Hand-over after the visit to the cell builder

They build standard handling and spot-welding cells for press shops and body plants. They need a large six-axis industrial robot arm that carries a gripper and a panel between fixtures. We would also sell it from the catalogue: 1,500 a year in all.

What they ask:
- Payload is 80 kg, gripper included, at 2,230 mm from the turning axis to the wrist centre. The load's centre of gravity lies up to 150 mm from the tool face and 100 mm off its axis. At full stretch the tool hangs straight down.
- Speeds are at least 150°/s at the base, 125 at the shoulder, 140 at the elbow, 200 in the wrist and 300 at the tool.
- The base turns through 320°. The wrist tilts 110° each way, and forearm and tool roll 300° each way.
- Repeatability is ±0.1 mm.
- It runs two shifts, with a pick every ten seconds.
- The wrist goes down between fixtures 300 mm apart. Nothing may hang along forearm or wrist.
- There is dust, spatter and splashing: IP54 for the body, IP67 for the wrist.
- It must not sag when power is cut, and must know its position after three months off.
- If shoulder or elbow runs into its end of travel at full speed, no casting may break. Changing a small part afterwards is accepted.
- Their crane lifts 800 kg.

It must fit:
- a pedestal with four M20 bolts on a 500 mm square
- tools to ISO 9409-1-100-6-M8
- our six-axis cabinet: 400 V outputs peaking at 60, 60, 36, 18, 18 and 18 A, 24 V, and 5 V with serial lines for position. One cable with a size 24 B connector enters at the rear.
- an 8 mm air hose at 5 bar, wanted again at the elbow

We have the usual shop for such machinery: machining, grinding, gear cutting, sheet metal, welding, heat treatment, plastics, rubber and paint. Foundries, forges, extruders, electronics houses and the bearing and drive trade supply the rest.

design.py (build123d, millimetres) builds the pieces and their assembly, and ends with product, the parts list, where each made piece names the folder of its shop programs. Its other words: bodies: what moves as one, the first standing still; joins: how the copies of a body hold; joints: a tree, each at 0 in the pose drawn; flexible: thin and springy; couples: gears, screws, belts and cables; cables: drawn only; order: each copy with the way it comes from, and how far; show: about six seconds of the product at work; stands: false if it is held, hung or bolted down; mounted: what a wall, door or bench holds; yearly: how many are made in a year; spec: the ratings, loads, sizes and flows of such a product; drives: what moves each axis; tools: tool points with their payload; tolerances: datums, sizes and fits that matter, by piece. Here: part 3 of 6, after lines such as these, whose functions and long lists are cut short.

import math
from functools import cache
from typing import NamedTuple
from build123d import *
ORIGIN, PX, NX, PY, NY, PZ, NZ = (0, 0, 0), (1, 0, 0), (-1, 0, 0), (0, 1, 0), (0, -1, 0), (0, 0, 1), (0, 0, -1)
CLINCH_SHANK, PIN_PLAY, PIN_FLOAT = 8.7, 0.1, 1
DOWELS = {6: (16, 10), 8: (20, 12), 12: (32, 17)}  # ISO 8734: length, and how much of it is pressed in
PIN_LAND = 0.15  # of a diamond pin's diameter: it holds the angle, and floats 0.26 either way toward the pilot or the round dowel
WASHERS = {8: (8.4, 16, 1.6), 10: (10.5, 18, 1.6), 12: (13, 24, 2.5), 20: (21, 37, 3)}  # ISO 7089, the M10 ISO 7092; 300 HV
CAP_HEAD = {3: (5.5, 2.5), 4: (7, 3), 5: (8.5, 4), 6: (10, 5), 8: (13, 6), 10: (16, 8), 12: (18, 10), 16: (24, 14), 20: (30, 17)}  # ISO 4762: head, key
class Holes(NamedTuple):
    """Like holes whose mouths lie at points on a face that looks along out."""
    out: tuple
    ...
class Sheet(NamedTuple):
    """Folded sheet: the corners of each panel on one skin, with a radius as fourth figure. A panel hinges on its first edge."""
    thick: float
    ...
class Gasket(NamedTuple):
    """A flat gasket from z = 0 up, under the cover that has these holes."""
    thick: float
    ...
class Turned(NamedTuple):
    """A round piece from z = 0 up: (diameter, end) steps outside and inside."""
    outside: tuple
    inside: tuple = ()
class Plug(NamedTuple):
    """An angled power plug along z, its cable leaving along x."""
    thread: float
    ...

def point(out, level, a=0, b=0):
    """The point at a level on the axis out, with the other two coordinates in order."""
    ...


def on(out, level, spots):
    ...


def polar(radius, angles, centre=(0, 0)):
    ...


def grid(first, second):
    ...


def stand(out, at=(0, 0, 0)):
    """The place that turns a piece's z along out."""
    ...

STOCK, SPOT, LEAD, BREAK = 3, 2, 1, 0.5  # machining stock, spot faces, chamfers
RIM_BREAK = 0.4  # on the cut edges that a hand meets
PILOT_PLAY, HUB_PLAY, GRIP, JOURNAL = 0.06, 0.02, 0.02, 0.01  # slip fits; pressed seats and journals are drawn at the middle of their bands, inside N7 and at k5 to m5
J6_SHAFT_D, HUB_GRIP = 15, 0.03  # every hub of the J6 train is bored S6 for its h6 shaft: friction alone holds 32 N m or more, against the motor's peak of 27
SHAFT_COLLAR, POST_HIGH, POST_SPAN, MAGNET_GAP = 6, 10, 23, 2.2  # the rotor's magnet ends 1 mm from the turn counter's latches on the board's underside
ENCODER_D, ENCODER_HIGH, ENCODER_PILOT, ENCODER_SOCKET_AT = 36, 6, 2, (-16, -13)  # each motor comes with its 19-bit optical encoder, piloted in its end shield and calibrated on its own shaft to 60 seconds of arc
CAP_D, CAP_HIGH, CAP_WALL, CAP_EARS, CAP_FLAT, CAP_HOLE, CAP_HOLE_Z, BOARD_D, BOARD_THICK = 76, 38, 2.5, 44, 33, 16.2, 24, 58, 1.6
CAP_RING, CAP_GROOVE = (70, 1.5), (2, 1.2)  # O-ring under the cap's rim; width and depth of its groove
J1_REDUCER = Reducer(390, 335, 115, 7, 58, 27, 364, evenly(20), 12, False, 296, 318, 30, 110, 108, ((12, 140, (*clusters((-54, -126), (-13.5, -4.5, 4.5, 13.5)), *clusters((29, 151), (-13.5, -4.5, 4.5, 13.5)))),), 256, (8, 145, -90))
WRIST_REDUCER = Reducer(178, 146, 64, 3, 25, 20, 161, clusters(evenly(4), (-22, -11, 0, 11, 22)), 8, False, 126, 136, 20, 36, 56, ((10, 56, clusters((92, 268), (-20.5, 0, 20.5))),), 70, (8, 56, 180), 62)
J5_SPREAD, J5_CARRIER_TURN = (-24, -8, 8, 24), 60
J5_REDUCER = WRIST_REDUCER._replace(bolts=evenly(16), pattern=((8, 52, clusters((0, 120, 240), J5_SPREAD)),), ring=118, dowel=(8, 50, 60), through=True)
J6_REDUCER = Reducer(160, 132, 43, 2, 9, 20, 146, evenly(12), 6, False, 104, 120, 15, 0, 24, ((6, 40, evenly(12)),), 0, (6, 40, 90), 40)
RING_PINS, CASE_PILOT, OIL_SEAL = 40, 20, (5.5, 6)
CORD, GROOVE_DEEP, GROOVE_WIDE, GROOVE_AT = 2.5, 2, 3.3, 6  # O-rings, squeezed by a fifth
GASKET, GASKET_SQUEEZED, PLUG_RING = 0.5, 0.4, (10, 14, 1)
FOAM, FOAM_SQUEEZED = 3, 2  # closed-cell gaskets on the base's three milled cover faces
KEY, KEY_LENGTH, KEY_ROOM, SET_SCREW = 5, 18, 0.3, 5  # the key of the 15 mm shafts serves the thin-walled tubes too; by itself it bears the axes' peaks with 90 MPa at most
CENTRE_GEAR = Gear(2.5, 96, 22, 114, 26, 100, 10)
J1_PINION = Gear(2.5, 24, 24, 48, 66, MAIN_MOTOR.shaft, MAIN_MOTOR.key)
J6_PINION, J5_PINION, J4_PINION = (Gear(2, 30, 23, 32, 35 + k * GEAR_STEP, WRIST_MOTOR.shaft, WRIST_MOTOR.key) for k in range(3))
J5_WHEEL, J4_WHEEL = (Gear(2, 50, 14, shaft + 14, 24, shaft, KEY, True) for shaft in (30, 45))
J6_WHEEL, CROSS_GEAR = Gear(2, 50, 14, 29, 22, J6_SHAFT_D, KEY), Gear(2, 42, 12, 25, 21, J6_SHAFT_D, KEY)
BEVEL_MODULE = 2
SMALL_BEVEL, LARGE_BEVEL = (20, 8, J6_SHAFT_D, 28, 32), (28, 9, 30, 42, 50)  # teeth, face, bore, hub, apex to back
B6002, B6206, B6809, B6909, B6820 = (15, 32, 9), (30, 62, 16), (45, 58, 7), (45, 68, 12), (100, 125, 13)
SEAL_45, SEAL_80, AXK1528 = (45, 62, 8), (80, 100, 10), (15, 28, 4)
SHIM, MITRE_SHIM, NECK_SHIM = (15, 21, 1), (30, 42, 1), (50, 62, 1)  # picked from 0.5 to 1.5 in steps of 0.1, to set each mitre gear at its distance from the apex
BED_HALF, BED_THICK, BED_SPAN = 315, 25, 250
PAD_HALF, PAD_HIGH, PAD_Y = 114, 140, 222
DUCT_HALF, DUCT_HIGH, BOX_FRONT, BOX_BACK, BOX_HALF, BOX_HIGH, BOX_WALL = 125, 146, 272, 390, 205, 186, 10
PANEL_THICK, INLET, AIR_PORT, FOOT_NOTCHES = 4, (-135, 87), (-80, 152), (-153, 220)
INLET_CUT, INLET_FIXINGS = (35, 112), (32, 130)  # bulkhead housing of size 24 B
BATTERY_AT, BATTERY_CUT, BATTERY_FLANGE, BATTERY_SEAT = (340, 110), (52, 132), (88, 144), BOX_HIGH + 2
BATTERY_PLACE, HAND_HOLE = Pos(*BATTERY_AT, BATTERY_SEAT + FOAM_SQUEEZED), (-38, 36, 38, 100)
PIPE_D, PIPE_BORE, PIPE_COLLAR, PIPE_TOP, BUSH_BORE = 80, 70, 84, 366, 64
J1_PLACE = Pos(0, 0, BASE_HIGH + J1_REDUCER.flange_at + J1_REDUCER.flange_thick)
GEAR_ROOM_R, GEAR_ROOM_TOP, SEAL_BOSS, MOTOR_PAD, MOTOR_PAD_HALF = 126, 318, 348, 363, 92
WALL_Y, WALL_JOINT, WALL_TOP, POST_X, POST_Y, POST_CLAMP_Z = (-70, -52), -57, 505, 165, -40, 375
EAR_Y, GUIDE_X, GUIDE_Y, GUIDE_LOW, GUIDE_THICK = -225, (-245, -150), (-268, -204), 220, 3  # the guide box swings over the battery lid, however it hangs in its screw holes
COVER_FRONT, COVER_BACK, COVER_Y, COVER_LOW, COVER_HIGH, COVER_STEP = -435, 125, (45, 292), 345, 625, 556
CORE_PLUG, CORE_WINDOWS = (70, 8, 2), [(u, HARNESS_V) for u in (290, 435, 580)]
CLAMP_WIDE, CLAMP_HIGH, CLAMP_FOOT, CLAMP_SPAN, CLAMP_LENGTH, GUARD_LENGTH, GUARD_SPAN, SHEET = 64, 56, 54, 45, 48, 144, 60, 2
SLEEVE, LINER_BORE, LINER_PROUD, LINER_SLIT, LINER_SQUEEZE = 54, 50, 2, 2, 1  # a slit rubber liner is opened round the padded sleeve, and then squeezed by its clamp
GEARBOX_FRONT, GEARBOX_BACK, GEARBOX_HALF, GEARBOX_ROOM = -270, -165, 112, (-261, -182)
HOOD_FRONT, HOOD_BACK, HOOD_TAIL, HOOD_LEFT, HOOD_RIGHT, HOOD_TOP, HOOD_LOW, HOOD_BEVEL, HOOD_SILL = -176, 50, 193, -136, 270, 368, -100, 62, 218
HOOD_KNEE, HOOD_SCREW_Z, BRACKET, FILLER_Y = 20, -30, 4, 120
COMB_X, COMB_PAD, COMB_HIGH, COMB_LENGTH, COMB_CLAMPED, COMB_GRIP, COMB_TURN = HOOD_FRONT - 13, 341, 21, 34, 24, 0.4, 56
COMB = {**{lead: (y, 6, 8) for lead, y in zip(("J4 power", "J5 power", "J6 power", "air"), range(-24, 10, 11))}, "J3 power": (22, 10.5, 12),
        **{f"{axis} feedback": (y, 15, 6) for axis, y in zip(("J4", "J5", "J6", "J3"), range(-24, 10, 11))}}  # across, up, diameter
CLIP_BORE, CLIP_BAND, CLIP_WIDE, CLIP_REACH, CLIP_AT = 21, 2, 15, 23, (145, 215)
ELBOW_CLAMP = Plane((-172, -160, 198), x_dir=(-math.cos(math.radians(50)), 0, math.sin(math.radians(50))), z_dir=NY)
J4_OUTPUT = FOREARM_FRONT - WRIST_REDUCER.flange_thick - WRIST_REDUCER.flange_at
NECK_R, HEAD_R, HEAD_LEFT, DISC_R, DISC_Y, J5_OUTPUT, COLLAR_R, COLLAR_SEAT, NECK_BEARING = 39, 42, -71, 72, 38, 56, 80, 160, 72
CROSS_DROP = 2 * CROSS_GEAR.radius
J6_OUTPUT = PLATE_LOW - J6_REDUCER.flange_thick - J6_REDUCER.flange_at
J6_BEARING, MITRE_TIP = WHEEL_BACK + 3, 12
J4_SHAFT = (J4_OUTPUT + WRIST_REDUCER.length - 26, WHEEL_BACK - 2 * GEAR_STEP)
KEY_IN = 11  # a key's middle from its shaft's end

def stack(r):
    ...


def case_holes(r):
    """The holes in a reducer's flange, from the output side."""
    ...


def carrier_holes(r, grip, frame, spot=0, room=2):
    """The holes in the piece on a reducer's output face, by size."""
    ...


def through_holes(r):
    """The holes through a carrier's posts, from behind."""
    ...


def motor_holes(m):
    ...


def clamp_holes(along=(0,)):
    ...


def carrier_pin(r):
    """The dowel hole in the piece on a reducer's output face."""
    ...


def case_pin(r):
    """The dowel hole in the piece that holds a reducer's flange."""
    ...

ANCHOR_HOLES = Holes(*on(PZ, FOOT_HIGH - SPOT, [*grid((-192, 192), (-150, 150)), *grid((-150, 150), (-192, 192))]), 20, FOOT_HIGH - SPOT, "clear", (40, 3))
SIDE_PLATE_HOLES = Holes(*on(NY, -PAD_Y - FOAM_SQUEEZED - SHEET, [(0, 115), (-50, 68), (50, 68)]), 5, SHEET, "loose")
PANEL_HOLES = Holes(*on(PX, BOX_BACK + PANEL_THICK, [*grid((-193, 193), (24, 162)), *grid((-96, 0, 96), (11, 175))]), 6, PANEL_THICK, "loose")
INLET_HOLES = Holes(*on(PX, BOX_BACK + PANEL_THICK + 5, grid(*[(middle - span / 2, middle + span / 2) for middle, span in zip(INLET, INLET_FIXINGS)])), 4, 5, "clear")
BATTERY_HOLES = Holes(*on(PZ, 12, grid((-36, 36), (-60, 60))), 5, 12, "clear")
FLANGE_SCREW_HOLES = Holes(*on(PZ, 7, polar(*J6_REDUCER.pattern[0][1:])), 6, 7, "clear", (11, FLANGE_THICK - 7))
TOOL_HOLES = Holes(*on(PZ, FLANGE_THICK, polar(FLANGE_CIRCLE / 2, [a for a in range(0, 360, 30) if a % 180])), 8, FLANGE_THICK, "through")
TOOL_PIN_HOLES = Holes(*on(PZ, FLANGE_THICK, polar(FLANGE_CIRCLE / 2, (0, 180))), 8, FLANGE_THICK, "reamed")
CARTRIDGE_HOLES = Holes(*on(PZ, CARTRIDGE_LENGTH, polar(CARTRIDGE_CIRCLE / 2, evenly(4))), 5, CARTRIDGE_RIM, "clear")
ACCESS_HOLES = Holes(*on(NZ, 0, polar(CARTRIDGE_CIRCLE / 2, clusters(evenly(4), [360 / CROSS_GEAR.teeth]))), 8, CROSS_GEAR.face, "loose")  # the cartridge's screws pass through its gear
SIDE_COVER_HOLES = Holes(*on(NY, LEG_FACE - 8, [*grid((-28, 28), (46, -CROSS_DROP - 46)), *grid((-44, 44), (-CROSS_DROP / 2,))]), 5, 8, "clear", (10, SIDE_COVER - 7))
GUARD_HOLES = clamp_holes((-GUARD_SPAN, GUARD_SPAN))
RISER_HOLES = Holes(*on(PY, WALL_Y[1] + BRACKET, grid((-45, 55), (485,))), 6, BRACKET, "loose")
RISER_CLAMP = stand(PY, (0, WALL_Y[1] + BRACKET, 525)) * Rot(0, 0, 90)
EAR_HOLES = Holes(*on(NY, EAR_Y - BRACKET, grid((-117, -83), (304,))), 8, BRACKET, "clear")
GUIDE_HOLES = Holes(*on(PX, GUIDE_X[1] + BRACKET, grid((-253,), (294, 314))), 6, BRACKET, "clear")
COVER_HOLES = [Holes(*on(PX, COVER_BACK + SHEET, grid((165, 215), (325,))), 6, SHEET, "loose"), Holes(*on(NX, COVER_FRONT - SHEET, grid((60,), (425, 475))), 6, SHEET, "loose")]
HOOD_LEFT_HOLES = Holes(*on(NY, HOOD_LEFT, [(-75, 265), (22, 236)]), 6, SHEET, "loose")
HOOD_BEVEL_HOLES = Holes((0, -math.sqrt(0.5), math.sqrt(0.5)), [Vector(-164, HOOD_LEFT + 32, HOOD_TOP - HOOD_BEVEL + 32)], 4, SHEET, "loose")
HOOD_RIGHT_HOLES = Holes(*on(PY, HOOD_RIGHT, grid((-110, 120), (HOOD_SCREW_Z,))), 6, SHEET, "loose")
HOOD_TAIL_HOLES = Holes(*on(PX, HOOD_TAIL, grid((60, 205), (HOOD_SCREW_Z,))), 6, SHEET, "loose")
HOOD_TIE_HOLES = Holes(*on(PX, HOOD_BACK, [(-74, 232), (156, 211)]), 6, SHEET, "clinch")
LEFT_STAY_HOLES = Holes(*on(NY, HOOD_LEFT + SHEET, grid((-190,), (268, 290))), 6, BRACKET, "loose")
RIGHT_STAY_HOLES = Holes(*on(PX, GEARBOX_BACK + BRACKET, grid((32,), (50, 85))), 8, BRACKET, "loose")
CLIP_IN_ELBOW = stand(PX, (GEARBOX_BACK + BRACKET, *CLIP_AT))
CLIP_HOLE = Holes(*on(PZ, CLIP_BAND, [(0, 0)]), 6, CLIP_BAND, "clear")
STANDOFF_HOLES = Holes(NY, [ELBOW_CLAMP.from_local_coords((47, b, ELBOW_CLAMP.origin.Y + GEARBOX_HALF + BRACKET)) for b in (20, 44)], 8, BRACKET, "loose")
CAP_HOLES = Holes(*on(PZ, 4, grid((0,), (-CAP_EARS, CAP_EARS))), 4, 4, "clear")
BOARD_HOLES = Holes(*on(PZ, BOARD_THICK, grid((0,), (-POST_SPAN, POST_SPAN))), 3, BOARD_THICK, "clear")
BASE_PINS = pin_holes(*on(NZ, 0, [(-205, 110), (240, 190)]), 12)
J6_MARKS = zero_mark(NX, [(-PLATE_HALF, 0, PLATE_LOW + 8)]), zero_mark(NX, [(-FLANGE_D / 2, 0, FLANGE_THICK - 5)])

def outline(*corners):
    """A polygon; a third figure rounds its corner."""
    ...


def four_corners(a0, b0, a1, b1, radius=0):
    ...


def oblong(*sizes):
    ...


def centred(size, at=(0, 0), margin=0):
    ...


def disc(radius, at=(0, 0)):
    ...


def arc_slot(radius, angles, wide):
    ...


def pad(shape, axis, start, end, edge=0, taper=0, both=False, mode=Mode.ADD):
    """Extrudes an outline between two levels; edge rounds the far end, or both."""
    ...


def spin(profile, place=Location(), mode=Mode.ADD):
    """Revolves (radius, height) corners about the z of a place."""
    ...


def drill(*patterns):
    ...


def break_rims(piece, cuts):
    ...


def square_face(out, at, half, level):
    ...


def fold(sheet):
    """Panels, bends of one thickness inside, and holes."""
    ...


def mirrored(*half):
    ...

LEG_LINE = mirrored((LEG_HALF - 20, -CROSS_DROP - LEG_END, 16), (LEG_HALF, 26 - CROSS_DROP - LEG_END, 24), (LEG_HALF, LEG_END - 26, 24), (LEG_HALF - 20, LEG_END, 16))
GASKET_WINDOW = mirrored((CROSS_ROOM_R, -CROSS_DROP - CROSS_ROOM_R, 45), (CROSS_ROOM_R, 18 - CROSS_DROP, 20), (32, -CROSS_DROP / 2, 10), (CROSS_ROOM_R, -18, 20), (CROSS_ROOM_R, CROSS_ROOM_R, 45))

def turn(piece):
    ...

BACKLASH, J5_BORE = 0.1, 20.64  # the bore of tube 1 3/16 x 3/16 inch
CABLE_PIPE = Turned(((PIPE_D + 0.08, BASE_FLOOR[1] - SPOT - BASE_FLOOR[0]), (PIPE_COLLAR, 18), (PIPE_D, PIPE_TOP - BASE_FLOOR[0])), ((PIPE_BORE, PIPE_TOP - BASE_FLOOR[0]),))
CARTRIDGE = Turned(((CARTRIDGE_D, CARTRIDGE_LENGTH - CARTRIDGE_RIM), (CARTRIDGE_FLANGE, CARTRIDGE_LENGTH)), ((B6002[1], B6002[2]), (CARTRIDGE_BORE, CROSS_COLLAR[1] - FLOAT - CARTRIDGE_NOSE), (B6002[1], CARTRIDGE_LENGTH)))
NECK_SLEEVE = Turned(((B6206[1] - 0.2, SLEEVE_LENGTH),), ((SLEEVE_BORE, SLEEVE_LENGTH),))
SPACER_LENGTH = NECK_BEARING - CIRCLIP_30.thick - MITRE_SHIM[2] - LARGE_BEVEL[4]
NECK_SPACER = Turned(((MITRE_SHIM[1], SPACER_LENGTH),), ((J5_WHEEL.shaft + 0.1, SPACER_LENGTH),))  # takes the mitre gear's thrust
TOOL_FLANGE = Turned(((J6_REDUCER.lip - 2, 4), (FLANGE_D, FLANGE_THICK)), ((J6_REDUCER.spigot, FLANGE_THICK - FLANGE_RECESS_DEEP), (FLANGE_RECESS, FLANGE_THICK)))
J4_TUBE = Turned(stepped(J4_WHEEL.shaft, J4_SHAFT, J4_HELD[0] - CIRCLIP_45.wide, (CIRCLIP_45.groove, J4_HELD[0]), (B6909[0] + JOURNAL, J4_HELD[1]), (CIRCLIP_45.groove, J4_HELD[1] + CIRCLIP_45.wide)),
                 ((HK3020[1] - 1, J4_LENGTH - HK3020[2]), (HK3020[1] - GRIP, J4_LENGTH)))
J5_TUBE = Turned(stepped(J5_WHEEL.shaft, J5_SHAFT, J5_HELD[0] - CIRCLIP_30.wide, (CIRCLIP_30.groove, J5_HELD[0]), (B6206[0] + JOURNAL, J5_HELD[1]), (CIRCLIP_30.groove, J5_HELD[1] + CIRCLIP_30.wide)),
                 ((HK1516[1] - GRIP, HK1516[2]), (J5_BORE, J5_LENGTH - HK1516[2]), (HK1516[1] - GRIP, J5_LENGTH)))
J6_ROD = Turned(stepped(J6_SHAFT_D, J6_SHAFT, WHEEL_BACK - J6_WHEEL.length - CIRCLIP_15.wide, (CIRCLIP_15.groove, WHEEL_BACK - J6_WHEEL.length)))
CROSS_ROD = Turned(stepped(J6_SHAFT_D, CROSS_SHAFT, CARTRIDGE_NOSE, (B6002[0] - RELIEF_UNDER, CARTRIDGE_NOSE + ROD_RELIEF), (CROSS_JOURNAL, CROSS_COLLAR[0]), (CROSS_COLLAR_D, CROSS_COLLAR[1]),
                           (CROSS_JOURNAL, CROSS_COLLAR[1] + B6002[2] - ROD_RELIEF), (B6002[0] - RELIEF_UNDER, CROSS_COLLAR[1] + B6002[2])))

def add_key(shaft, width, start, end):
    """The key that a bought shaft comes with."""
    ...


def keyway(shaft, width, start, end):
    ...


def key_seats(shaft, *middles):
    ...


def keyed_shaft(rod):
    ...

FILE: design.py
def tooth_gap(module, teeth):
    """The gap between two involute teeth of 20 degrees, about +x."""
    radius, pressure = module * teeth / 2, math.radians(20)
    base, root = radius * math.cos(pressure), radius - 1.25 * module
    start = max(base + 0.1 * module, radius - 0.85 * module)

    def flank(r):
        roll = math.acos(base / r)
        return polar(r, [math.degrees((math.pi * module / 2 + BACKLASH) / 2 / radius - math.tan(pressure) + pressure + math.tan(roll) - roll)])[0]

    side = [flank(start + (radius + 1.2 * module - start) * k / 5) for k in range(6)]
    foot = (root, 0.1 * module)
    with BuildSketch() as gap:
        with BuildLine():
            for way in (1, -1):
                curve = Spline([(x, way * y) for x, y in side])
                Bezier(curve @ 0, (root, way * (side[0][1] - 0.08 * module)), (foot[0], way * foot[1]))
            Line(foot, (foot[0], -foot[1]))
            Line(side[-1], (side[-1][0], -side[-1][1]))
        make_face()
    return gap.face()


def hub_bore(shaft):
    return shaft - HUB_GRIP if shaft == J6_SHAFT_D else shaft + HUB_PLAY


def gear_blank(g):
    return Turned(((2 * (g.radius + g.module), g.face), (g.hub, g.length)), ((hub_bore(g.shaft), g.length),))


def set_screw_hole(hub, shaft, z):
    return Holes(PY, [Vector(0, hub / 2, z)], SET_SCREW, (hub - shaft) / 2 + 1, "through")


def wheel_set_screw(g):
    return set_screw_hole(g.hub, g.shaft, (g.face + g.length) / 2)


def gear_holes(g):
    return [wheel_set_screw(g)] if g.set_screw else [ACCESS_HOLES] if g is CROSS_GEAR else []


@cache
def spur_gear(g):
    with BuildPart() as gear:
        turn(gear_blank(g))
        with PolarLocations(0, g.teeth, 180 / g.teeth):
            add(Solid.extrude(tooth_gap(g.module, g.teeth), (0, 0, g.face)), mode=Mode.SUBTRACT)
        keyway(g.shaft, g.key, 0, g.length)
        drill(*gear_holes(g))
    return gear.part


def make_centre_gear():
    return spur_gear(CENTRE_GEAR)


def make_j1_pinion():
    return spur_gear(J1_PINION)


def make_j4_pinion():
    return spur_gear(J4_PINION)


def make_j5_pinion():
    return spur_gear(J5_PINION)


def make_j6_pinion():
    return spur_gear(J6_PINION)


def make_j4_wheel():
    return spur_gear(J4_WHEEL)


def make_j5_wheel():
    return spur_gear(J5_WHEEL)


def make_j6_wheel():
    return spur_gear(J6_WHEEL)


def make_cross_gear():
    return spur_gear(CROSS_GEAR)


def make_j4_shaft():
    return keyed_shaft(J4_TUBE)


def make_j5_shaft():
    return keyed_shaft(J5_TUBE)


def make_j6_shaft():
    return keyed_shaft(J6_ROD)


def make_cross_shaft():
    return keyed_shaft(CROSS_ROD)


@cache
def make_cable_pipe():
    with BuildPart() as pipe:
        turn(CABLE_PIPE)
    return pipe.part


@cache
def make_neck_sleeve():
    with BuildPart() as sleeve:
        turn(NECK_SLEEVE)
    return sleeve.part


def make_neck_spacer():
    with BuildPart() as spacer:
        turn(NECK_SPACER)
        keyway(J5_WHEEL.shaft, KEY, 0, SPACER_LENGTH)
    return spacer.part


@cache
def make_bearing_cartridge():
    with BuildPart() as cartridge:
        turn(CARTRIDGE)
        drill(CARTRIDGE_HOLES)
    return cartridge.part


FLANGE_HOLES = [FLANGE_SCREW_HOLES, TOOL_HOLES, TOOL_PIN_HOLES, carrier_pin(J6_REDUCER), J6_MARKS[1]]


@cache
def make_tool_flange():
    with BuildPart() as flange:
        turn(TOOL_FLANGE)
        drill(*FLANGE_HOLES)
    return flange.part


# Sheet metal
def panel(axis, level, *corners):
    return [(*point(axis, level, a, b), *radius) for a, b, *radius in corners]


def strip(axis, start, end, *line):
    """Panels that follow a section line, between two levels."""
    return [[tuple(point(axis, level, *p)) for level, p in ((start, a), (end, a), (end, b), (start, b))] for a, b in zip(line, line[1:])]


def saddle(length, holes, high=CLAMP_HIGH):
    half, side = length / 2, CLAMP_WIDE / 2
    feet = [panel(PZ, 0, (-half, way * side), (half, way * side), (half, way * CLAMP_FOOT, 6), (-half, way * CLAMP_FOOT, 6)) for way in (-1, 1)]
    walls = [strip(PX, -half, half, (way * side, high), (way * side, 0))[0] for way in (-1, 1)]
    return Sheet(SHEET, PZ, [*strip(PX, -half, half, (-side, high), (side, high)), *walls, *feet], (holes,))


def placed(plane, panels):
    return [[(*plane.from_local_coords(c[:3]), *c[3:]) for c in corners] for corners in panels]


CORNERS = ((-1, -1), (1, -1), (1, 1), (-1, 1))
BED_HOLES = Holes(*on(PZ, 0, grid((-BED_SPAN, BED_SPAN), (-BED_SPAN, BED_SPAN))), 20, BED_THICK, "clear")
BED = Sheet(BED_THICK, PZ, [panel(PZ, -BED_THICK, *[(a * BED_HALF, b * BED_HALF, 8) for a, b in CORNERS])],
            (ANCHOR_HOLES.under(BED_THICK, "through"), BASE_PINS.pressed(), BED_HOLES))
BED_FACES = [square_face(out, (0, 0), BED_HALF, level) for out, level in ((PZ, 0), (NZ, -BED_THICK))]
CLAMP = saddle(CLAMP_LENGTH, clamp_holes())
GUARD = saddle(GUARD_LENGTH, GUARD_HOLES)
LEAD_CLAMP = saddle(COMB_CLAMPED, clamp_holes(), COMB_HIGH)
AIR_HOLES = [Holes(*on(PX, BOX_BACK + PANEL_THICK, [AIR_PORT]), 10, PANEL_THICK, "port"), Holes(*on(NX, GEARBOX_BACK, [(150, 10)]), 10, BRACKET, "port")]
EARTH_HOLE = Holes(*on(NY, WALL_Y[1], [(6, 530)]), 6, BRACKET, "through")
SIDE_PLATE_LINE, PANEL_LINE = mirrored((42, 16, 6), (58, 32, 6), (58, 106, 6), (42, 123, 6)), four_corners(3 - BOX_HALF, 3, BOX_HALF - 3, BOX_HIGH - 3, 5)
SIDE_PLATE = Sheet(SHEET, NY, [panel(PY, -PAD_Y - FOAM_SQUEEZED, *SIDE_PLATE_LINE)], (SIDE_PLATE_HOLES,))
CONNECTOR_PANEL = Sheet(PANEL_THICK, PX, [panel(PX, BOX_BACK, *PANEL_LINE)],
                        (PANEL_HOLES, INLET_HOLES.under(PANEL_THICK, "through"), AIR_HOLES[0]),
                        (panel(PX, BOX_BACK, *[(INLET[0] + a * INLET_CUT[0] / 2, INLET[1] + b * INLET_CUT[1] / 2, 3) for a, b in CORNERS]),))
RISER_PLATE = Sheet(BRACKET, PY, [panel(PY, WALL_Y[1], (-60, 470, 5), (70, 470, 5), (70, 598, 5), (-60, 598, 5))],
                    (RISER_HOLES, EARTH_HOLE, clamp_holes().under(BRACKET, "clinch").moved(RISER_CLAMP), Holes(*on(NY, WALL_Y[1], [(-6, 556), (10, 556), (26, 556), (42, 556), (52, 575)]), 5, BRACKET, "clear")))
GUIDE_BRACKET = Sheet(BRACKET, NY, [panel(PY, EAR_Y, (GUIDE_X[1], 284), (-68, 284, 5), (-68, 352), (GUIDE_X[1], 352)),
                                    panel(PZ, 352, (-98, EAR_Y), (-68, EAR_Y), (-68, -168, 5), (-98, -168, 5)),
                                    panel(PX, GUIDE_X[1], (EAR_Y, 284), (EAR_Y, 324), (-263, 324, 4), (-263, 284, 4))],
                      (EAR_HOLES, GUIDE_HOLES, Holes(*on(NY, EAR_Y - BRACKET, [(-89, 332)]), 5, BRACKET, "clear")))
GUIDE_BOX = Sheet(GUIDE_THICK, PY, [panel(PY, GUIDE_Y[0], (GUIDE_X[0], GUIDE_LOW), (GUIDE_X[1], GUIDE_LOW), (GUIDE_X[1], 324), (-176, 324, 3), (-197, 358, 3), (-256, 324, 6), (-298, 363, 4), (-307, 355, 4), (-264, 284, 8), (GUIDE_X[0], 268)),
                                    panel(PZ, GUIDE_LOW, (GUIDE_X[0] + 8, GUIDE_Y[0]), (GUIDE_X[1] - 8, GUIDE_Y[0]), (GUIDE_X[1] - 8, GUIDE_Y[1], 4), (GUIDE_X[0] + 8, GUIDE_Y[1], 4)),
                                    panel(PX, GUIDE_X[0], (GUIDE_Y[0], GUIDE_LOW + 8), (GUIDE_Y[0], 260), (GUIDE_Y[1], 260, 4), (GUIDE_Y[1], GUIDE_LOW + 8, 4)),
                                    panel(PX, GUIDE_X[1], (GUIDE_Y[0], GUIDE_LOW + 8), (GUIDE_Y[0], 324), (-230, 324, 4), (-230, 286, 4), (GUIDE_Y[1], 262, 4), (GUIDE_Y[1], GUIDE_LOW + 8, 4))],
                  (GUIDE_HOLES.under(GUIDE_THICK, "clinch"), Holes(*on(NY, GUIDE_Y[0], [(-248, 304)]), 4, GUIDE_THICK, "clear")), (panel(PY, GUIDE_Y[0], (-228, 280, 2), (-180, 308, 2), (-183, 313, 2), (-231, 285, 2)),))
COVER_LINE = [(COVER_BACK, COVER_HIGH), (-150, COVER_HIGH), (-200, COVER_STEP), (COVER_FRONT + 25, COVER_STEP), (COVER_FRONT, COVER_STEP - 25), (COVER_FRONT, COVER_LOW)]
COVER_END = COVER_Y[1] - SHEET
COVER_BAND = Sheet(SHEET, PX, [panel(PX, COVER_BACK, (COVER_Y[0], COVER_HIGH), (COVER_END, COVER_HIGH), (COVER_END, 313), (150, 313, 5), (135, 352, 5), (COVER_Y[0], 352, 5)), *strip(PY, COVER_Y[0], COVER_END, *COVER_LINE)], tuple(COVER_HOLES),
                   (panel(PX, COVER_BACK, (COVER_Y[0] + 12, 505, 5), (COVER_END - 10, 505, 5), (COVER_END - 10, COVER_HIGH - 14, 5), (COVER_Y[0] + 12, COVER_HIGH - 14, 5)),))  # lets the motors' heat out
COVER_SIDE = Sheet(SHEET, PY, [panel(PY, COVER_END, (COVER_BACK + SHEET, 313, 2), (COVER_BACK + SHEET, COVER_HIGH + SHEET, 4), (-151, COVER_HIGH + SHEET, 4), (-201, COVER_STEP + SHEET, 2), (COVER_FRONT + 24, COVER_STEP + SHEET, 4),
                                     (COVER_FRONT - SHEET, COVER_STEP - 24, 4), (COVER_FRONT - SHEET, COVER_LOW, 2), (-190, COVER_LOW, 8), (-160, 385, 8), (-120, 385, 8), (-70, 313, 8))])
HOOD_SEAM, TAIL_SEAM, HOOD_EAVE = HOOD_BACK - SHEET, HOOD_TAIL - SHEET, HOOD_TOP - HOOD_BEVEL
HOOD_WAIST = HOOD_KNEE + HOOD_TAIL - HOOD_BACK
HOOD_LINE = [(HOOD_RIGHT, HOOD_EAVE), (HOOD_RIGHT - HOOD_BEVEL, HOOD_TOP), (HOOD_LEFT + HOOD_BEVEL, HOOD_TOP), (HOOD_LEFT, HOOD_EAVE), (HOOD_LEFT, HOOD_SILL)]
HOOD = Sheet(SHEET, NY, [panel(PY, HOOD_RIGHT, (HOOD_FRONT, HOOD_EAVE), (HOOD_SEAM, HOOD_EAVE), (HOOD_SEAM, HOOD_WAIST - 2), (TAIL_SEAM, HOOD_KNEE - 2), (TAIL_SEAM, HOOD_LOW), (HOOD_FRONT, HOOD_LOW, 8)),
                         *strip(PX, HOOD_FRONT, HOOD_SEAM, *HOOD_LINE),
                         [(-158, HOOD_LEFT, HOOD_SILL), (HOOD_SEAM, HOOD_LEFT, HOOD_SILL), (HOOD_SEAM, HOOD_LEFT + 20, HOOD_SILL - 25), (4, HOOD_LEFT + 20, HOOD_SILL - 25, 3), (4, HOOD_LEFT + 52, HOOD_SILL - 65, 3), (-158, HOOD_LEFT + 52, HOOD_SILL - 65, 3)]],
             (HOOD_LEFT_HOLES, HOOD_BEVEL_HOLES, HOOD_RIGHT_HOLES))
HOOD_REAR = Sheet(SHEET, PX, [panel(PX, HOOD_SEAM, (12, HOOD_WAIST), (HOOD_RIGHT, HOOD_WAIST), *[(*p, 4) for p in HOOD_LINE], (HOOD_LEFT + 16, HOOD_SILL - 20, 4), (-20, HOOD_SILL - 20, 4)),
                              *strip(PY, 12, HOOD_RIGHT, (HOOD_SEAM, HOOD_WAIST), (TAIL_SEAM, HOOD_KNEE)), *strip(PY, 10, HOOD_RIGHT, (TAIL_SEAM, HOOD_KNEE), (TAIL_SEAM, HOOD_LOW)),
                              panel(PY, 10, (TAIL_SEAM, HOOD_KNEE - 6), (TAIL_SEAM, HOOD_LOW), (100, HOOD_LOW, 5), (140, HOOD_KNEE - 6, 5))], (HOOD_TAIL_HOLES, HOOD_TIE_HOLES))
STAY_Y, STAY_EAVE = HOOD_LEFT + SHEET, HOOD_EAVE - SHEET * math.tan(math.radians(22.5))
LEFT_STAY = Sheet(BRACKET, PY, [panel(PY, STAY_Y, (-203, STAY_EAVE, 3), (-130, STAY_EAVE), (38, 256, 6), (38, 224, 6), (-20, 224, 6), (-120, 256, 6), (-203, 256, 3)),
                                *strip(PX, HOOD_FRONT, -140, (STAY_Y, STAY_EAVE), (STAY_Y + 42, STAY_EAVE + 42))],
                  (LEFT_STAY_HOLES, HOOD_LEFT_HOLES.under(BRACKET, "clinch"), HOOD_BEVEL_HOLES.under(BRACKET, "through")))
RAIL_Y, RAIL_LOW, RAIL_HIGH = HOOD_RIGHT - SHEET, HOOD_SCREW_Z - 25, HOOD_SCREW_Z + 25
RIGHT_STAY = Sheet(BRACKET, PX, [panel(PX, GEARBOX_BACK, (RAIL_Y, RAIL_LOW), (RAIL_Y, RAIL_HIGH), (235, RAIL_HIGH, 10), (CLIP_AT[0] + 22, 40, 10), (CLIP_AT[0] + 14, CLIP_AT[1] + 14, 6), (CLIP_AT[0] - 14, CLIP_AT[1] + 14, 6),
                                       (CLIP_AT[0] - 22, 66, 8), (70, 100, 10), (16, 100, 5), (16, 35, 5), (70, 35, 10), (205, RAIL_LOW, 10)),
                                 *strip(PZ, RAIL_LOW, RAIL_HIGH, (GEARBOX_BACK, RAIL_Y), (TAIL_SEAM, RAIL_Y)),
                                 panel(PX, TAIL_SEAM, (RAIL_Y, RAIL_LOW), (RAIL_Y, RAIL_HIGH), (42, RAIL_HIGH, 5), (42, RAIL_LOW, 5))],
                   (RIGHT_STAY_HOLES, HOOD_RIGHT_HOLES.under(BRACKET, "clinch"), HOOD_TAIL_HOLES.under(BRACKET, "clinch"), CLIP_HOLE.under(BRACKET, "clinch").moved(CLIP_IN_ELBOW), AIR_HOLES[1]))
STANDOFF_DROP = ELBOW_CLAMP.origin.Y + GEARBOX_HALF + BRACKET
CLAMP_BRACKET = Sheet(BRACKET, PY, placed(ELBOW_CLAMP, [panel(PZ, 0, (28, -62, 3), (28, 58), (-27, 58, 6), (-27, -62, 6)), *strip(PY, 6, 58, (28, 0), (28, STANDOFF_DROP)),
                                                        panel(PZ, STANDOFF_DROP, (28, 6), (28, 58), (60, 58, 5), (60, 6, 5))]),
                      (STANDOFF_HOLES, clamp_holes().under(BRACKET, "clinch").moved(ELBOW_CLAMP.location)))


def window(sheet, corners):
    plane = Plane(corners[0][:3], z_dir=sheet.side)
    return plane * outline(*[(*tuple(plane.to_local_coords(Vector(c[:3])))[:2], *c[3:]) for c in corners])


def folded(sheet):
    with BuildPart() as piece:
        fold(sheet)
        for corners in sheet.windows:
            extrude(window(sheet, corners), sheet.thick, sheet.side, mode=Mode.SUBTRACT)
    return piece.part


@cache
def make_harness_clamp():
    return folded(CLAMP)


@cache
def make_clamp_liner():
    half, length = CLAMP_WIDE / 2, CLAMP_LENGTH / 2 + LINER_PROUD
    with BuildPart() as liner:
        with BuildSketch(Plane.YZ):
            add(oblong(-half, 0, half, CLAMP_HIGH + LINER_SQUEEZE, 12))
            with Locations((0, CLAMP_HIGH / 2)):
                Circle(LINER_BORE / 2, mode=Mode.SUBTRACT)
                Rectangle(LINER_SLIT, half, align=(Align.CENTER, Align.MAX), mode=Mode.SUBTRACT)
        extrude(amount=length, both=True)
    return liner.part


def make_lead_clamp():
    return folded(LEAD_CLAMP)

def make_lead_comb():
    with BuildPart() as comb:
        with BuildSketch(Plane.YZ):
            add(oblong(-CLAMP_WIDE / 2, 0, CLAMP_WIDE / 2, COMB_HIGH + LINER_SQUEEZE, 3))
            for y, z, d in COMB.values():
                with Locations((y, z)):
                    Circle((d - COMB_GRIP) / 2, mode=Mode.SUBTRACT)
                    Rectangle(LINER_SLIT, COMB_HIGH, align=(Align.CENTER, Align.MIN if z > COMB_HIGH / 2 else Align.MAX), mode=Mode.SUBTRACT)
        extrude(amount=COMB_LENGTH / 2, both=True)
    return comb.part


def make_harness_guard():
    return folded(GUARD)


def make_base_plate():
    with BuildPart() as plate:
        fold(BED)
        break_rims(plate, BED_FACES)
        chamfer([edge for edge in plate.edges().filter_by(GeomType.CIRCLE) if math.isclose(edge.radius, BED_HOLES.d / 2)], RIM_BREAK)
    return plate.part


def make_side_plate():
    return folded(SIDE_PLATE)


def make_connector_panel():
    return folded(CONNECTOR_PANEL)


def make_riser_plate():
    return folded(RISER_PLATE)


def make_guide_bracket():
    return folded(GUIDE_BRACKET)


def make_guide_box():
    return folded(GUIDE_BOX)


def make_turret_cover():
    return folded(COVER_BAND)


def make_turret_cover_side():
    return folded(COVER_SIDE)


def make_hood():
    return folded(HOOD)


def make_hood_rear():
    return folded(HOOD_REAR)


def make_left_stay():
    return folded(LEFT_STAY)


def make_right_stay():
    return folded(RIGHT_STAY)


def make_clamp_bracket():
    return folded(CLAMP_BRACKET)


# Gaskets
SIDE_GASKET = Gasket(GASKET, LEG_LINE, GASKET_WINDOW, SIDE_COVER_HOLES)
PANEL_GASKET = Gasket(FOAM, PANEL_LINE, four_corners(24 - BOX_HALF, 19, BOX_HALF - 24, BOX_HIGH - 19, 10), PANEL_HOLES)
PLATE_GASKET = Gasket(FOAM, SIDE_PLATE_LINE, four_corners(*HAND_HOLE, 16), SIDE_PLATE_HOLES)
BATTERY_GASKET = Gasket(FOAM, four_corners(*centred(BATTERY_FLANGE), 6), four_corners(*centred(BATTERY_CUT), 6), BATTERY_HOLES)


def flat_gasket(g):
    with BuildPart() as gasket:
        with BuildSketch():
            add(outline(*g.line))
            add(outline(*g.window), mode=Mode.SUBTRACT)
            with Locations(*map(tuple, g.spots)):
                Circle(g.holes.d / 2, mode=Mode.SUBTRACT)
        extrude(amount=g.thick)
    return gasket.part


def make_side_gasket():
    return flat_gasket(SIDE_GASKET)


def make_panel_gasket():
    return flat_gasket(PANEL_GASKET)


def make_plate_gasket():
    return flat_gasket(PLATE_GASKET)


def make_battery_gasket():
    return flat_gasket(BATTERY_GASKET)


# Encoder, the same on all six motors
CAP_ROOM = [(0, 0), (CAP_D / 2 - CAP_WALL - 1, 0), (CAP_D / 2 - CAP_WALL - 2, CAP_HIGH - CAP_WALL, 1), (0, CAP_HIGH - CAP_WALL)]
CAP_SOCKET = Pos(CAP_FLAT, 0, CAP_HOLE_Z) * Rot(0, 89, 0) * Rot(0, 0, 90)  # on a flat with 1 degree of draft


def cap_flat(inward):
    with BuildSketch(CAP_SOCKET * Pos(0, 0, -inward)) as flat:
        Rectangle(CAP_D, CAP_D)
    return flat.sketch


@cache
def cap_room():
    with BuildPart() as room:
        spin(CAP_ROOM)
        extrude(cap_flat(CAP_WALL), CAP_D, mode=Mode.SUBTRACT)
    return room.part


@cache
def make_encoder_cap():
    with BuildPart() as cap:
        spin([(0, 0), (CAP_D / 2 - 1, 0), (CAP_D / 2 - 2, CAP_HIGH, 3), (0, CAP_HIGH)])
        extrude(cap_flat(0), CAP_D, mode=Mode.SUBTRACT)
        pad(disc(CAP_D / 2), PZ, 0, CAP_WALL, taper=2)
        pad(oblong(-8, -CAP_EARS - 5, 8, CAP_EARS + 5, 5), PZ, 0, CAP_HOLES.depth, taper=2)
        add(cap_room(), mode=Mode.SUBTRACT)
        pad(disc(CAP_HOLE / 2, (0, CAP_HOLE_Z)), PX, 20, CAP_D, mode=Mode.SUBTRACT)
        drill(CAP_HOLES)
    return cap.part


@cache
def make_encoder_board():
    with BuildPart() as board:
        with BuildSketch():
            Circle(BOARD_D / 2)
        extrude(amount=BOARD_THICK)
        drill(BOARD_HOLES)
    return board.part


# Bought parts
SOCKET_AT, M12_PLUG, M12_PLUG_IN, SOCKET_NUT, SOCKET_TAIL = 0.72, Plug(12, 1, 19, 26, 29), 4.5, (-5, -2), 19
MOTOR_BEARING = (12, 9)  # section and width


def groove(inner, low, outer, high):
    spin([(inner, low), (outer, low), (outer, high), (inner, high)], mode=Mode.SUBTRACT)


def motor_rooms(m):
    """Where the windings and the brake lie: radius, top, bottom."""
    return (0.41 * m.square, -m.flange - 8, -0.62 * m.length), (0.36 * m.square, -0.66 * m.length, -0.9 * m.length)


def motor_bearing_places(m):
    return [Pos(0, 0, -MOTOR_BEARING[1] - 1), Pos(0, 0, motor_rooms(m)[1][2] - MOTOR_BEARING[1] - 1)]


def socket_place(m):
    return Plane((m.square / 2 + 3, 0, -SOCKET_AT * m.length), x_dir=PZ, z_dir=PX).location


def encoder_place(m):
    return stand(NZ, (0, 0, -m.length))


def motor_threads(m):
    return [CAP_HOLES.under(10, "through").moved(encoder_place(m)), BOARD_HOLES.under(8, "through").moved(encoder_place(m) * Pos(0, 0, POST_HIGH))]


@cache
def make_motor_bearing(m):
    bore, (section, width) = m.shaft / 2 + 3.02, MOTOR_BEARING
    with BuildPart() as bearing:
        spin([(bore, 0), (bore + section, 0), (bore + section, width), (bore, width)])
    return bearing.part


@cache
def make_motor_stator(m):
    half, socket = m.square / 2, m.plug.thread / 2
    flat = math.sqrt(2) * (m.circle / 2 - CAP_HEAD[m.screw][0] / 2 - 1.5) - half
    with BuildPart() as stator:
        pad(oblong(-half, -half, half, half, 0.16 * m.square), PZ, 0, -m.flange)
        pad(outline((half, -flat), (half, flat), (flat, half), (-flat, half), (-half, flat), (-half, -flat), (-flat, -half), (flat, -half)), PZ, -m.flange, -m.length)
        spin([(0, 0), ((m.pilot - PILOT_PLAY) / 2, 0), ((m.pilot - PILOT_PLAY) / 2, 3.5), (m.pilot / 2 - BREAK, 4), (0, 4)])
        spin([(0, -4), (socket + 4, -4), (socket + 4, 0), (socket, 0), (socket, 10), (0, 10)], socket_place(m))
        for y in (-POST_SPAN, POST_SPAN):
            pad(disc(3, (0, y)), PZ, -m.length, -m.length - POST_HIGH)
        for radius, top, bottom in motor_rooms(m):
            pad(disc(radius), PZ, top, bottom, mode=Mode.SUBTRACT)
        pad(disc(m.shaft / 2 + 3.3), PZ, 4, 5 - m.length, mode=Mode.SUBTRACT)
        add([place * make_motor_bearing(m) for place in motor_bearing_places(m)], mode=Mode.SUBTRACT)
        pad(disc(7), PZ, 0, -m.length, mode=Mode.SUBTRACT)
        pad(disc(ENCODER_D / 2), PZ, -m.length, ENCODER_PILOT - m.length, mode=Mode.SUBTRACT)
        groove(m.ring / 2, -GROOVE_DEEP, m.ring / 2 + GROOVE_WIDE, 0)
        groove(CAP_RING[0] / 2, -m.length, CAP_RING[0] / 2 + CAP_GROOVE[0], CAP_GROOVE[1] - m.length)
        drill(motor_holes(m), *motor_threads(m))
    return stator.part


@cache
def make_motor_windings(m):
    radius, top, bottom = motor_rooms(m)[0]
    with BuildPart() as windings:
        spin([(m.rotor / 2 + 0.8, bottom, 5), (radius, bottom), (radius, top), (m.rotor / 2 + 0.8, top, 5)])
    return windings.part


@cache
def make_motor_brake(m):
    radius, top, bottom = motor_rooms(m)[1]
    with BuildPart() as brake:
        spin([(m.shaft / 2 + 3.5, bottom), (radius, bottom), (radius, top - 12), (radius - 6, top - 12), (radius - 6, top - 5), (radius, top - 5), (radius, top), (m.shaft / 2 + 3.5, top)])
    return brake.part


@cache
def make_motor_encoder():
    with BuildPart() as encoder:
        spin([(6.2, -ENCODER_PILOT), (ENCODER_D / 2, -ENCODER_PILOT), (ENCODER_D / 2, ENCODER_HIGH, 1), (6.2, ENCODER_HIGH)])
    return encoder.part


def shaft_end_hole(m):
    return Holes(PZ, [Vector(0, 0, m.reach)], m.end_screw, 24, "through")


@cache
def make_motor_rotor(m):
    _, top, bottom = motor_rooms(m)[0]
    r, journal, drum, tail = m.shaft / 2, m.shaft / 2 + 3, m.rotor / 2, MAGNET_GAP - m.length - POST_HIGH
    with BuildPart() as rotor:
        spin([(0, tail), (4, tail), (4, tail + 3), (6, tail + 3), (6, 6 - m.length), (journal, 6 - m.length), (journal, bottom + 0.05), (journal + 4, bottom + 0.05), (journal + 4, bottom + 6), (drum, bottom + 6),
              (drum, top - 6), (journal + 4, top - 6), (journal + 4, top - 0.05), (journal, top - 0.05), (journal, SHAFT_COLLAR), (r, SHAFT_COLLAR), (r, m.reach - 1), (r - 1, m.reach), (0, m.reach)])
        add_key(m.shaft, m.key, SHAFT_COLLAR + 4, m.reach - 3)
        drill(shaft_end_hole(m))
    return rotor.part


@cache
def make_power_plug(p):
    bore, r = p.thread / 2, p.body / 2
    with BuildPart() as plug:
        spin([(bore, 0), (r + 2, 0), (r + 2, 12), (r, 13), (r, p.axis + r, r / 2), (0, p.axis + r), (0, 11), (bore, 11)])
        pad(disc(0.8 * r, (0, p.axis)), PX, 0, p.out, 2)
    return plug.part


@cache
def make_encoder_socket():
    with BuildPart() as socket:
        spin([(0, -SOCKET_TAIL), (3, -SOCKET_TAIL), (3, -15), (8, -15), (8, 0), (10, 0), (10, 3.6), (9.6, 4), (6, 4), (6, -5), (0, -5)])
    return socket.part


@cache
def make_socket_nut():
    with BuildPart() as nut:
        pad(hexagon(19), PZ, *SOCKET_NUT)
        pad(disc(8.04), PZ, *SOCKET_NUT, mode=Mode.SUBTRACT)
    return nut.part


@cache
def make_encoder_plug():
    p = M12_PLUG
    with BuildPart() as plug:
        spin([(0, 0), (5.6, 0), (6, 0.4), (6, 8.5), (10, 8.5), (10, 14), (p.body / 2, 14), (p.body / 2, p.axis + p.body / 2, 5), (0, p.axis + p.body / 2)])
        pad(disc(p.body / 2 - 0.8, (0, p.axis)), PX, 0, p.out, 1)
    return plug.part


def case_ring(r):
    """Bore and level of the O-ring on a reducer's pilot."""
    return r.body - 2 * GROOVE_DEEP, -r.flange_at - r.flange_thick - GROOVE_AT


def oil_seal(r):
    return 2 * (stack(r).bore - OIL_SEAL[0]), 2 * stack(r).bore, OIL_SEAL[1]


def carrier_threads(r):
    return [] if r.through else [h.under(r.plate - 2, "through") for h in carrier_holes(r, 0, Location())]


def posts(r, play=0):
    """The three posts that join a carrier's plates."""
    s = stack(r)
    post = arc_slot(r.pattern[0][1], J5_SPREAD, 13 + 2 * play) if r.through else disc(2 * s.crank + play, (s.orbit, 0))
    return [Rot(0, 0, angle) * post for angle in (0, 120, 240)]


@cache
def make_reducer_case(r):
    s, body, low = stack(r), (r.body - PILOT_PLAY) / 2, -r.flange_at - r.flange_thick
    with BuildPart() as case:
        pilot = max(low - CASE_PILOT, -r.length)
        tail = [(body - STOCK - 1.5, -r.length), (body - STOCK - 1.5, pilot)] if pilot > -r.length else []
        spin([(s.bore, -r.length), *tail, (body - 1, pilot), (body, pilot + 1), (body, low), (r.flange / 2 - 1, low), (r.flange / 2, low + 1), (r.flange / 2, -r.flange_at - 1), (r.flange / 2 - 1, -r.flange_at),
              (body, -r.flange_at), (body, -r.nose - 1), (body - 1, -r.nose), (s.bore, -r.nose)])
        with BuildSketch(Plane.XY.offset(s.rear)):
            with PolarLocations(s.bore, RING_PINS, 3):
                Circle(0.03 * s.bore)
        extrude(amount=2 * s.disc)
        ring, level = case_ring(r)
        groove(ring / 2, level - GROOVE_WIDE / 2, body, level + GROOVE_WIDE / 2)
        drill(case_holes(r), case_pin(r).pressed())
    return case.part


@cache
def make_reducer_carrier(r):
    s, lip, sun = stack(r), (r.lip - PILOT_PLAY) / 2, r.sun / 2 + 0.04
    front, back = s.bearing - r.plate + 0.02, s.rear - s.bearing - 0.02
    with BuildPart() as carrier:
        spin([(r.hollow / 2, -r.plate), (r.carrier / 2, -r.plate), (r.carrier / 2, front), (lip, front), (lip, -BREAK), (lip - BREAK, 0), (r.hollow / 2, 0)])
        spin([(sun, back - 3), (lip, back - 3), (lip, back), (r.carrier / 2, back), (r.carrier / 2, s.rear), (sun, s.rear)])
        if r.spigot:
            spin([(r.hollow / 2, 0), ((r.spigot - PILOT_PLAY) / 2, 0), ((r.spigot - PILOT_PLAY) / 2, 3.5), (r.spigot / 2 - BREAK, 4), (r.hollow / 2, 4)])
        with BuildSketch(Plane.XY.offset(s.rear)):
            add(posts(r))
        extrude(amount=2 * s.disc)
        with BuildSketch(Plane.XY.offset(s.rear)):
            with PolarLocations(s.orbit, 3, 60):
                Circle(s.crank)
        extrude(amount=-r.length, mode=Mode.SUBTRACT)
        groove(oil_seal(r)[0] / 2, -r.nose - OIL_SEAL[1] - BREAK, lip, BREAK - r.nose)
        if r.ring:
            groove(r.ring / 2, -GROOVE_DEEP, r.ring / 2 + GROOVE_WIDE, 0)
        drill(*carrier_threads(r) or [through_holes(r)], carrier_pin(r).pressed())
    return carrier.part


@cache
def make_main_bearing(r):
    s = stack(r)
    with BuildPart() as bearing:
        spin([(r.carrier / 2 + 0.02, 0), (s.bore, 0), (s.bore, s.bearing), (r.carrier / 2 + 0.02, s.bearing)])
    return bearing.part


@cache
def make_cycloid_disc(r):
    s, lobes = stack(r), RING_PINS - 1
    crest, hollow = 0.97 * s.bore - 0.3, 0.94 * s.bore - 0.3  # drawn on the axis, out of mesh
    with BuildPart() as cycloid:
        with BuildSketch():
            with BuildLine():
                for k in range(lobes):
                    ThreePointArc([polar(radius, [(k + part) * 360 / lobes])[0] for radius, part in ((hollow, 0), (crest, 0.5), (hollow, 1))])
            make_face()
            Circle(r.sun / 2 + 4, mode=Mode.SUBTRACT)
            add(posts(r, 0.5), mode=Mode.SUBTRACT)
            with PolarLocations(s.orbit, 3, 60):
                Circle(1.5 * s.crank, mode=Mode.SUBTRACT)
        extrude(amount=s.disc - 0.5)
    return cycloid.part


@cache
def make_reducer_crank(r):
    s = stack(r)
    wheel, top = s.orbit - r.sun / 2 - 3, s.rear - s.bearing - 4
    with BuildPart() as crank:
        spin([(0, 1 - r.length), (wheel, 1 - r.length), (wheel, top), (s.crank, top), (s.crank, s.rear), (1.5 * s.crank, s.rear), (1.5 * s.crank, -r.plate), (0, -r.plate)])
    return crank.part


def sun_line(r):
    """The outside of an input that runs in the carrier's rear plate, from the rear up."""
    s, sun = stack(r), r.sun / 2
    back = s.rear - s.bearing - 3.07
    return [(sun + 2, 1 - r.length), (sun + 2, back), (sun, back), (sun, s.rear + 0.05), (sun + 2, s.rear + 0.05), (sun + 2, -r.plate - 2)]


CENTRE_GEAR_AT = GEAR_ROOM_TOP - CENTRE_GEAR.length - J1_PLACE.position.Z


def make_j1_input():
    r, journal = J1_REDUCER, CENTRE_GEAR.shaft / 2
    top = CENTRE_GEAR_AT + CENTRE_GEAR.length + B6820[2]
    with BuildPart() as sleeve:
        spin([(PIPE_COLLAR / 2 + 1, 1 - r.length), *sun_line(r), (r.sun / 2, -r.plate - 2), (r.sun / 2, CENTRE_GEAR_AT), (journal, CENTRE_GEAR_AT), (journal, top - B6820[2]), (journal + JOURNAL / 2, top - B6820[2]),
              (journal + JOURNAL / 2, top - 1), (journal - 1, top), (PIPE_COLLAR / 2 + 1, top)])
        add_key(CENTRE_GEAR.shaft, CENTRE_GEAR.key, CENTRE_GEAR_AT + 2, CENTRE_GEAR_AT + 24)
    return sleeve.part


def make_input_gear(r, m):
    """Sold with its reducer, bored for the motor's shaft."""
    with BuildPart() as gear:
        spin([(m.shaft / 2 + 0.01, SHAFT_COLLAR), (r.sun / 2 + 2, SHAFT_COLLAR), (r.sun / 2 + 2, m.reach + 6, 1), (m.end_screw / 2 + 0.5, m.reach + 6), (m.end_screw / 2 + 0.5, m.reach + 1), (m.shaft / 2 + 0.01, m.reach + 1)])
        keyway(m.shaft, m.key, SHAFT_COLLAR, m.reach + 1)
    return gear.part


def make_j4_input():
    r, bore, floor = WRIST_REDUCER, (J4_WHEEL.shaft + HUB_PLAY) / 2, J4_OUTPUT - J4_SHAFT[0] + 1
    with BuildPart() as sleeve:
        spin([(bore, 1 - r.length), *sun_line(r), (r.hollow / 2, -r.plate - 2), (r.hollow / 2, floor), (bore, floor)])
        keyway(J4_WHEEL.shaft, KEY, -r.length, floor)
    return sleeve.part


def make_j5_input():
    r, collar = J5_REDUCER, J5_OUTPUT - LARGE_BEVEL[4] - MITRE_SHIM[2]
    tip = collar + 2 * KEY_IN
    with BuildPart() as shaft:
        spin([(0, 1 - r.length), *sun_line(r), (17, -r.plate - 2), (17, collar), (LARGE_BEVEL[2] / 2, collar), (LARGE_BEVEL[2] / 2, tip), (0, tip)])
        key_seats(LARGE_BEVEL[2], tip - KEY_IN)
    return shaft.part


def make_j6_input():
    r, tip = J6_REDUCER, J6_OUTPUT + CROSS_DROP + MITRE_TIP
    collar = J6_OUTPUT + CROSS_DROP + SMALL_BEVEL[4] + SHIM[2]
    with BuildPart() as shaft:
        spin([(0, tip), (SMALL_BEVEL[2] / 2, tip), (SMALL_BEVEL[2] / 2, collar), (10, collar), (10, 1 - r.length), *sun_line(r), (0, -r.plate - 2)])
        key_seats(SMALL_BEVEL[2], tip + KEY_IN)
    return shaft.part


def bevel_set_screw(size):
    return set_screw_hole(size[3], size[2], size[4] - 5)


@cache
def make_mitre_gear(size):
    """A stock mitre gear, with the apex of its cone at the origin."""
    teeth, face, bore, hub, back = size
    radius, slope = BEVEL_MODULE * teeth / 2, math.sqrt(0.5)
    toe = 1 - face * slope / radius
    tip, root = ((radius + h * BEVEL_MODULE * slope, radius - h * BEVEL_MODULE * slope) for h in (1, -1.4))
    nose = math.ceil(root[1] * toe)
    heel = Plane((0, 0, 2 * radius), x_dir=(1, 0, -1), z_dir=(1, 0, 1)) * tooth_gap(BEVEL_MODULE, teeth / slope).outer_wire()
    gap = Solid.make_loft([heel.scale(share, about=(0, 0, 0)) for share in (toe - 0.08, 1.05)], ruled=True)
    with BuildPart() as gear:
        spin([(hub_bore(bore) / 2, nose), (root[0] * toe, nose), (tip[0] * toe, tip[1] * toe), tip, root, (hub / 2, root[1]), (hub / 2, back), (hub_bore(bore) / 2, back)])
        with PolarLocations(0, teeth, 180 / teeth):
            add(gap, mode=Mode.SUBTRACT)
        keyway(bore, KEY, 0, back)
        drill(bevel_set_screw(size))
    return gear.part


def ball_track(size, play=0):
    bore, outside, width = size
    return Solid.make_torus((bore + outside) / 4, 0.14 * (outside - bore) + play, Plane.XY.offset(width / 2))


@cache
def make_inner_ring(size):
    bore, outside, width = size
    shoulder = bore / 2 + 0.15 * (outside - bore)
    with BuildPart() as ring:
        spin([(bore / 2, 0), (shoulder, 0), (shoulder, width), (bore / 2, width)])
        add(ball_track(size, 0.02), mode=Mode.SUBTRACT)
    return ring.part


@cache
def make_outer_ring(size):
    bore, outside, width = size
    shoulder = outside / 2 - 0.15 * (outside - bore)
    with BuildPart() as ring:
        spin([(shoulder, 0), (outside / 2, 0), (outside / 2, width), (shoulder, width)])
        add(ball_track(size))
    return ring.part


@cache
def make_needle_cup(size):
    bore, outside, width, needle, _ = size
    with BuildPart() as cup:
        Cylinder(outside / 2, width)
        fillet(cup.edges().filter_by(GeomType.CIRCLE), 0.8)
        Cylinder(outside / 2 - 1, width - 2, mode=Mode.SUBTRACT)
        Cylinder(bore / 2 + 0.2 * needle, width, mode=Mode.SUBTRACT)
    return cup.part


@cache
def make_needle_cage(size):
    bore, _, width, needle, count = size
    middle, room = (bore + needle) / 2, width - 2
    with BuildPart() as cage:
        Cylinder(middle + 0.25 * needle, room - 0.2)
        Cylinder(middle - 0.2 * needle, room, mode=Mode.SUBTRACT)
        with PolarLocations(middle, count):
            Cylinder(needle / 2 - 0.01, room - 0.4 * needle - 0.6)
    return cage.part


@cache
def make_lip_seal(size):
    inner, outer, width = size[0] / 2, size[1] / 2, size[2]
    with BuildPart() as seal:
        spin([(inner + 1.5, 0), (outer, 0), (outer, width), (outer - 2, width), (outer - 2, 2), (inner + 3, 2), (inner + 3, width - 1), (inner, width - 1), (inner, width - 3)])
    return seal.part


@cache
def make_o_ring(bore, cord):
    with BuildPart() as ring:
        Torus((bore + cord) / 2, cord / 2)
    return ring.part


def hexagon(across_flats):
    return outline(*polar(across_flats / math.sqrt(3), range(0, 360, 60)))


@cache
def make_screw(size, length):
    head, key = CAP_HEAD[size]
    with BuildPart() as screw:
        spin([(0, -length), (size / 2 - 0.6, -length), (size / 2, 0.6 - length), (size / 2, 0), (head / 2, 0), (head / 2, 0.9 * size), (head / 2 - 0.1 * size, size), (0, size)])
        pad(hexagon(key), PZ, 0.45 * size, size, mode=Mode.SUBTRACT)
    return screw.part


@cache
def make_set_screw():
    with BuildPart() as screw:
        spin([(0, -5), (SET_SCREW / 2 - 0.6, -5), (SET_SCREW / 2, -4.4), (SET_SCREW / 2, 0), (0, 0)])
        pad(hexagon(2.5), PZ, -2, 0, mode=Mode.SUBTRACT)
    return screw.part


END_WASHERS = {6: (18, 3), 8: (24, 4), 10: (40, 6)}


@cache
def make_end_washer(size):
    with BuildPart() as washer:
        with BuildSketch():
            Circle(END_WASHERS[size][0] / 2)
            Circle(size / 2 + 0.2, mode=Mode.SUBTRACT)
        extrude(amount=END_WASHERS[size][1])
    return washer.part


@cache
def make_grease_plug():
    with BuildPart() as plug:
        spin([(0, -8), (5, -8), (5, 0), (7, 0), (7, 3), (0, 3)])
        pad(hexagon(5), PZ, -2, 3, mode=Mode.SUBTRACT)
    return plug.part


@cache
def make_taper_plug():
    with BuildPart() as plug:
        spin([(0, -8), (4.4, -8), (5, -7.4), (5, 0), (0, 0)])
        pad(hexagon(5), PZ, -4, 0, mode=Mode.SUBTRACT)
    return plug.part


@cache
def make_flat_ring(size):
    with BuildPart() as ring:
        with BuildSketch():
            Circle(size[1] / 2)
            Circle(size[0] / 2 + 0.05, mode=Mode.SUBTRACT)
        extrude(amount=size[2])
    return ring.part


@cache
def make_washer(size):
    bore, outside, thick = WASHERS[size]
    with BuildPart() as washer:
        spin([(bore / 2, 0), (outside / 2, 0), (outside / 2, thick), (bore / 2, thick)])
    return washer.part


@cache
def make_dowel(size):
    r, length = (size + JOURNAL) / 2, DOWELS[size][0]
    with BuildPart() as dowel:
        spin([(0, 0), (0.9 * r, 0), (r, 0.2 * size), (r, length, 0.08 * size), (0, length)])
    return dowel.part


@cache
def make_diamond_pin(size):
    """Its shank is pressed in, and its free end is relieved along x."""
    (length, pressed), r, land = DOWELS[size], size / 2, PIN_LAND * size / 2
    with BuildPart() as pin:
        spin([(0, 0), (0.9 * r, 0), (r + GRIP / 2, 0.2 * size), (r + GRIP / 2, pressed - BREAK), (r, pressed - BREAK), (r, length - LEAD), (r - BREAK, length), (0, length)])
        for side in (-1, 1):
            pad(outline((side * land, -r), (side * size, -r), (side * size, r), (side * land, r), (side * 0.7 * r, 0)), PZ, pressed, length, mode=Mode.SUBTRACT)
    return pin.part


@cache
def make_thrust_cage():
    """The cage of needles with one of its washers."""
    bore, outside, width = AXK1528
    with BuildPart() as cage:
        spin([(bore / 2 + 0.05, 0), (outside / 2, 0), (outside / 2, 1), (outside / 2 - 1, 1), (outside / 2 - 1, width - 1.02), (bore / 2 + 1, width - 1.02), (bore / 2 + 1, 1), (bore / 2 + 0.05, 1)])
    return cage.part

@cache
def make_circlip(c):
    inner, wide = c.groove / 2, 2 * c.eye
    eyes = (-(c.gap + wide) / 2, (c.gap + wide) / 2)
    with BuildPart() as circlip:
        with BuildSketch() as flat:
            with Locations((0, 0.2 * c.back)):
                Circle(inner + 0.8 * c.back)
            with Locations(*grid(eyes, (-0.6 * inner,))):
                Rectangle(wide, inner + c.lug, align=(Align.CENTER, Align.MAX))
            Circle(inner + c.lug, mode=Mode.INTERSECT)
            Circle(inner, mode=Mode.SUBTRACT)
            Rectangle(c.gap, inner + 2 * c.lug, align=(Align.CENTER, Align.MAX), mode=Mode.SUBTRACT)
            fillet(flat.vertices(), 0.15 * c.back)
            with Locations(*grid(eyes, (-math.sqrt((inner + c.lug - c.eye) ** 2 - eyes[0] ** 2),))):
                Circle(c.eye / 2, mode=Mode.SUBTRACT)
        extrude(amount=c.thick)
    return circlip.part


@cache
def make_snap_ring(c, in_bore=False):
    inner = c.groove / 2 - c.back * in_bore
    with BuildPart() as ring:
        with BuildSketch():
            Circle(inner + c.back)
            Circle(inner, mode=Mode.SUBTRACT)
            Rectangle(c.gap, c.groove, align=(Align.CENTER, Align.MAX), mode=Mode.SUBTRACT)
        extrude(amount=c.thick)
    return ring.part


def make_bore_circlip(c):
    outer, across = c.groove / 2, c.gap / 2 + c.eye
    eyes = grid((-across, across), (c.lug - c.eye - outer,))
    with BuildPart() as circlip:
        with BuildSketch():
            Circle(outer)
            with Locations((0, -0.2 * c.back)):
                Circle(outer - 0.8 * c.back, mode=Mode.SUBTRACT)
            with Locations(*eyes):
                Circle(c.eye + 0.2)
                Circle(c.eye / 2, mode=Mode.SUBTRACT)
            Rectangle(c.gap, 2 * outer, align=(Align.CENTER, Align.MAX), mode=Mode.SUBTRACT)
        extrude(amount=c.thick)
    return circlip.part


@cache
def make_clinch_nut():
    with BuildPart() as nut:
        spin([(3, -0.9), (CLINCH_SHANK / 2, -0.9), (CLINCH_SHANK / 2, 0), (5.5, 0), (5.5, 4), (3, 4)])
    return nut.part


@cache
def make_core_plug():
    r, (_, deep, wall) = CORE_PLUG[0] / 2 + 0.04, CORE_PLUG
    with BuildPart() as plug:
        spin([(0, 0), (r, 0, 2.5), (r, 1 - deep), (r - BREAK, -deep), (r - wall, -deep), (r - wall, -wall, 0.5), (0, -wall)])
    return plug.part


def make_cell_fuse():
    with BuildPart() as holder:
        spin([(2, -22), (4, -22), (6, -16), (6, 16), (4, 22), (2, 22)])
    return holder.part
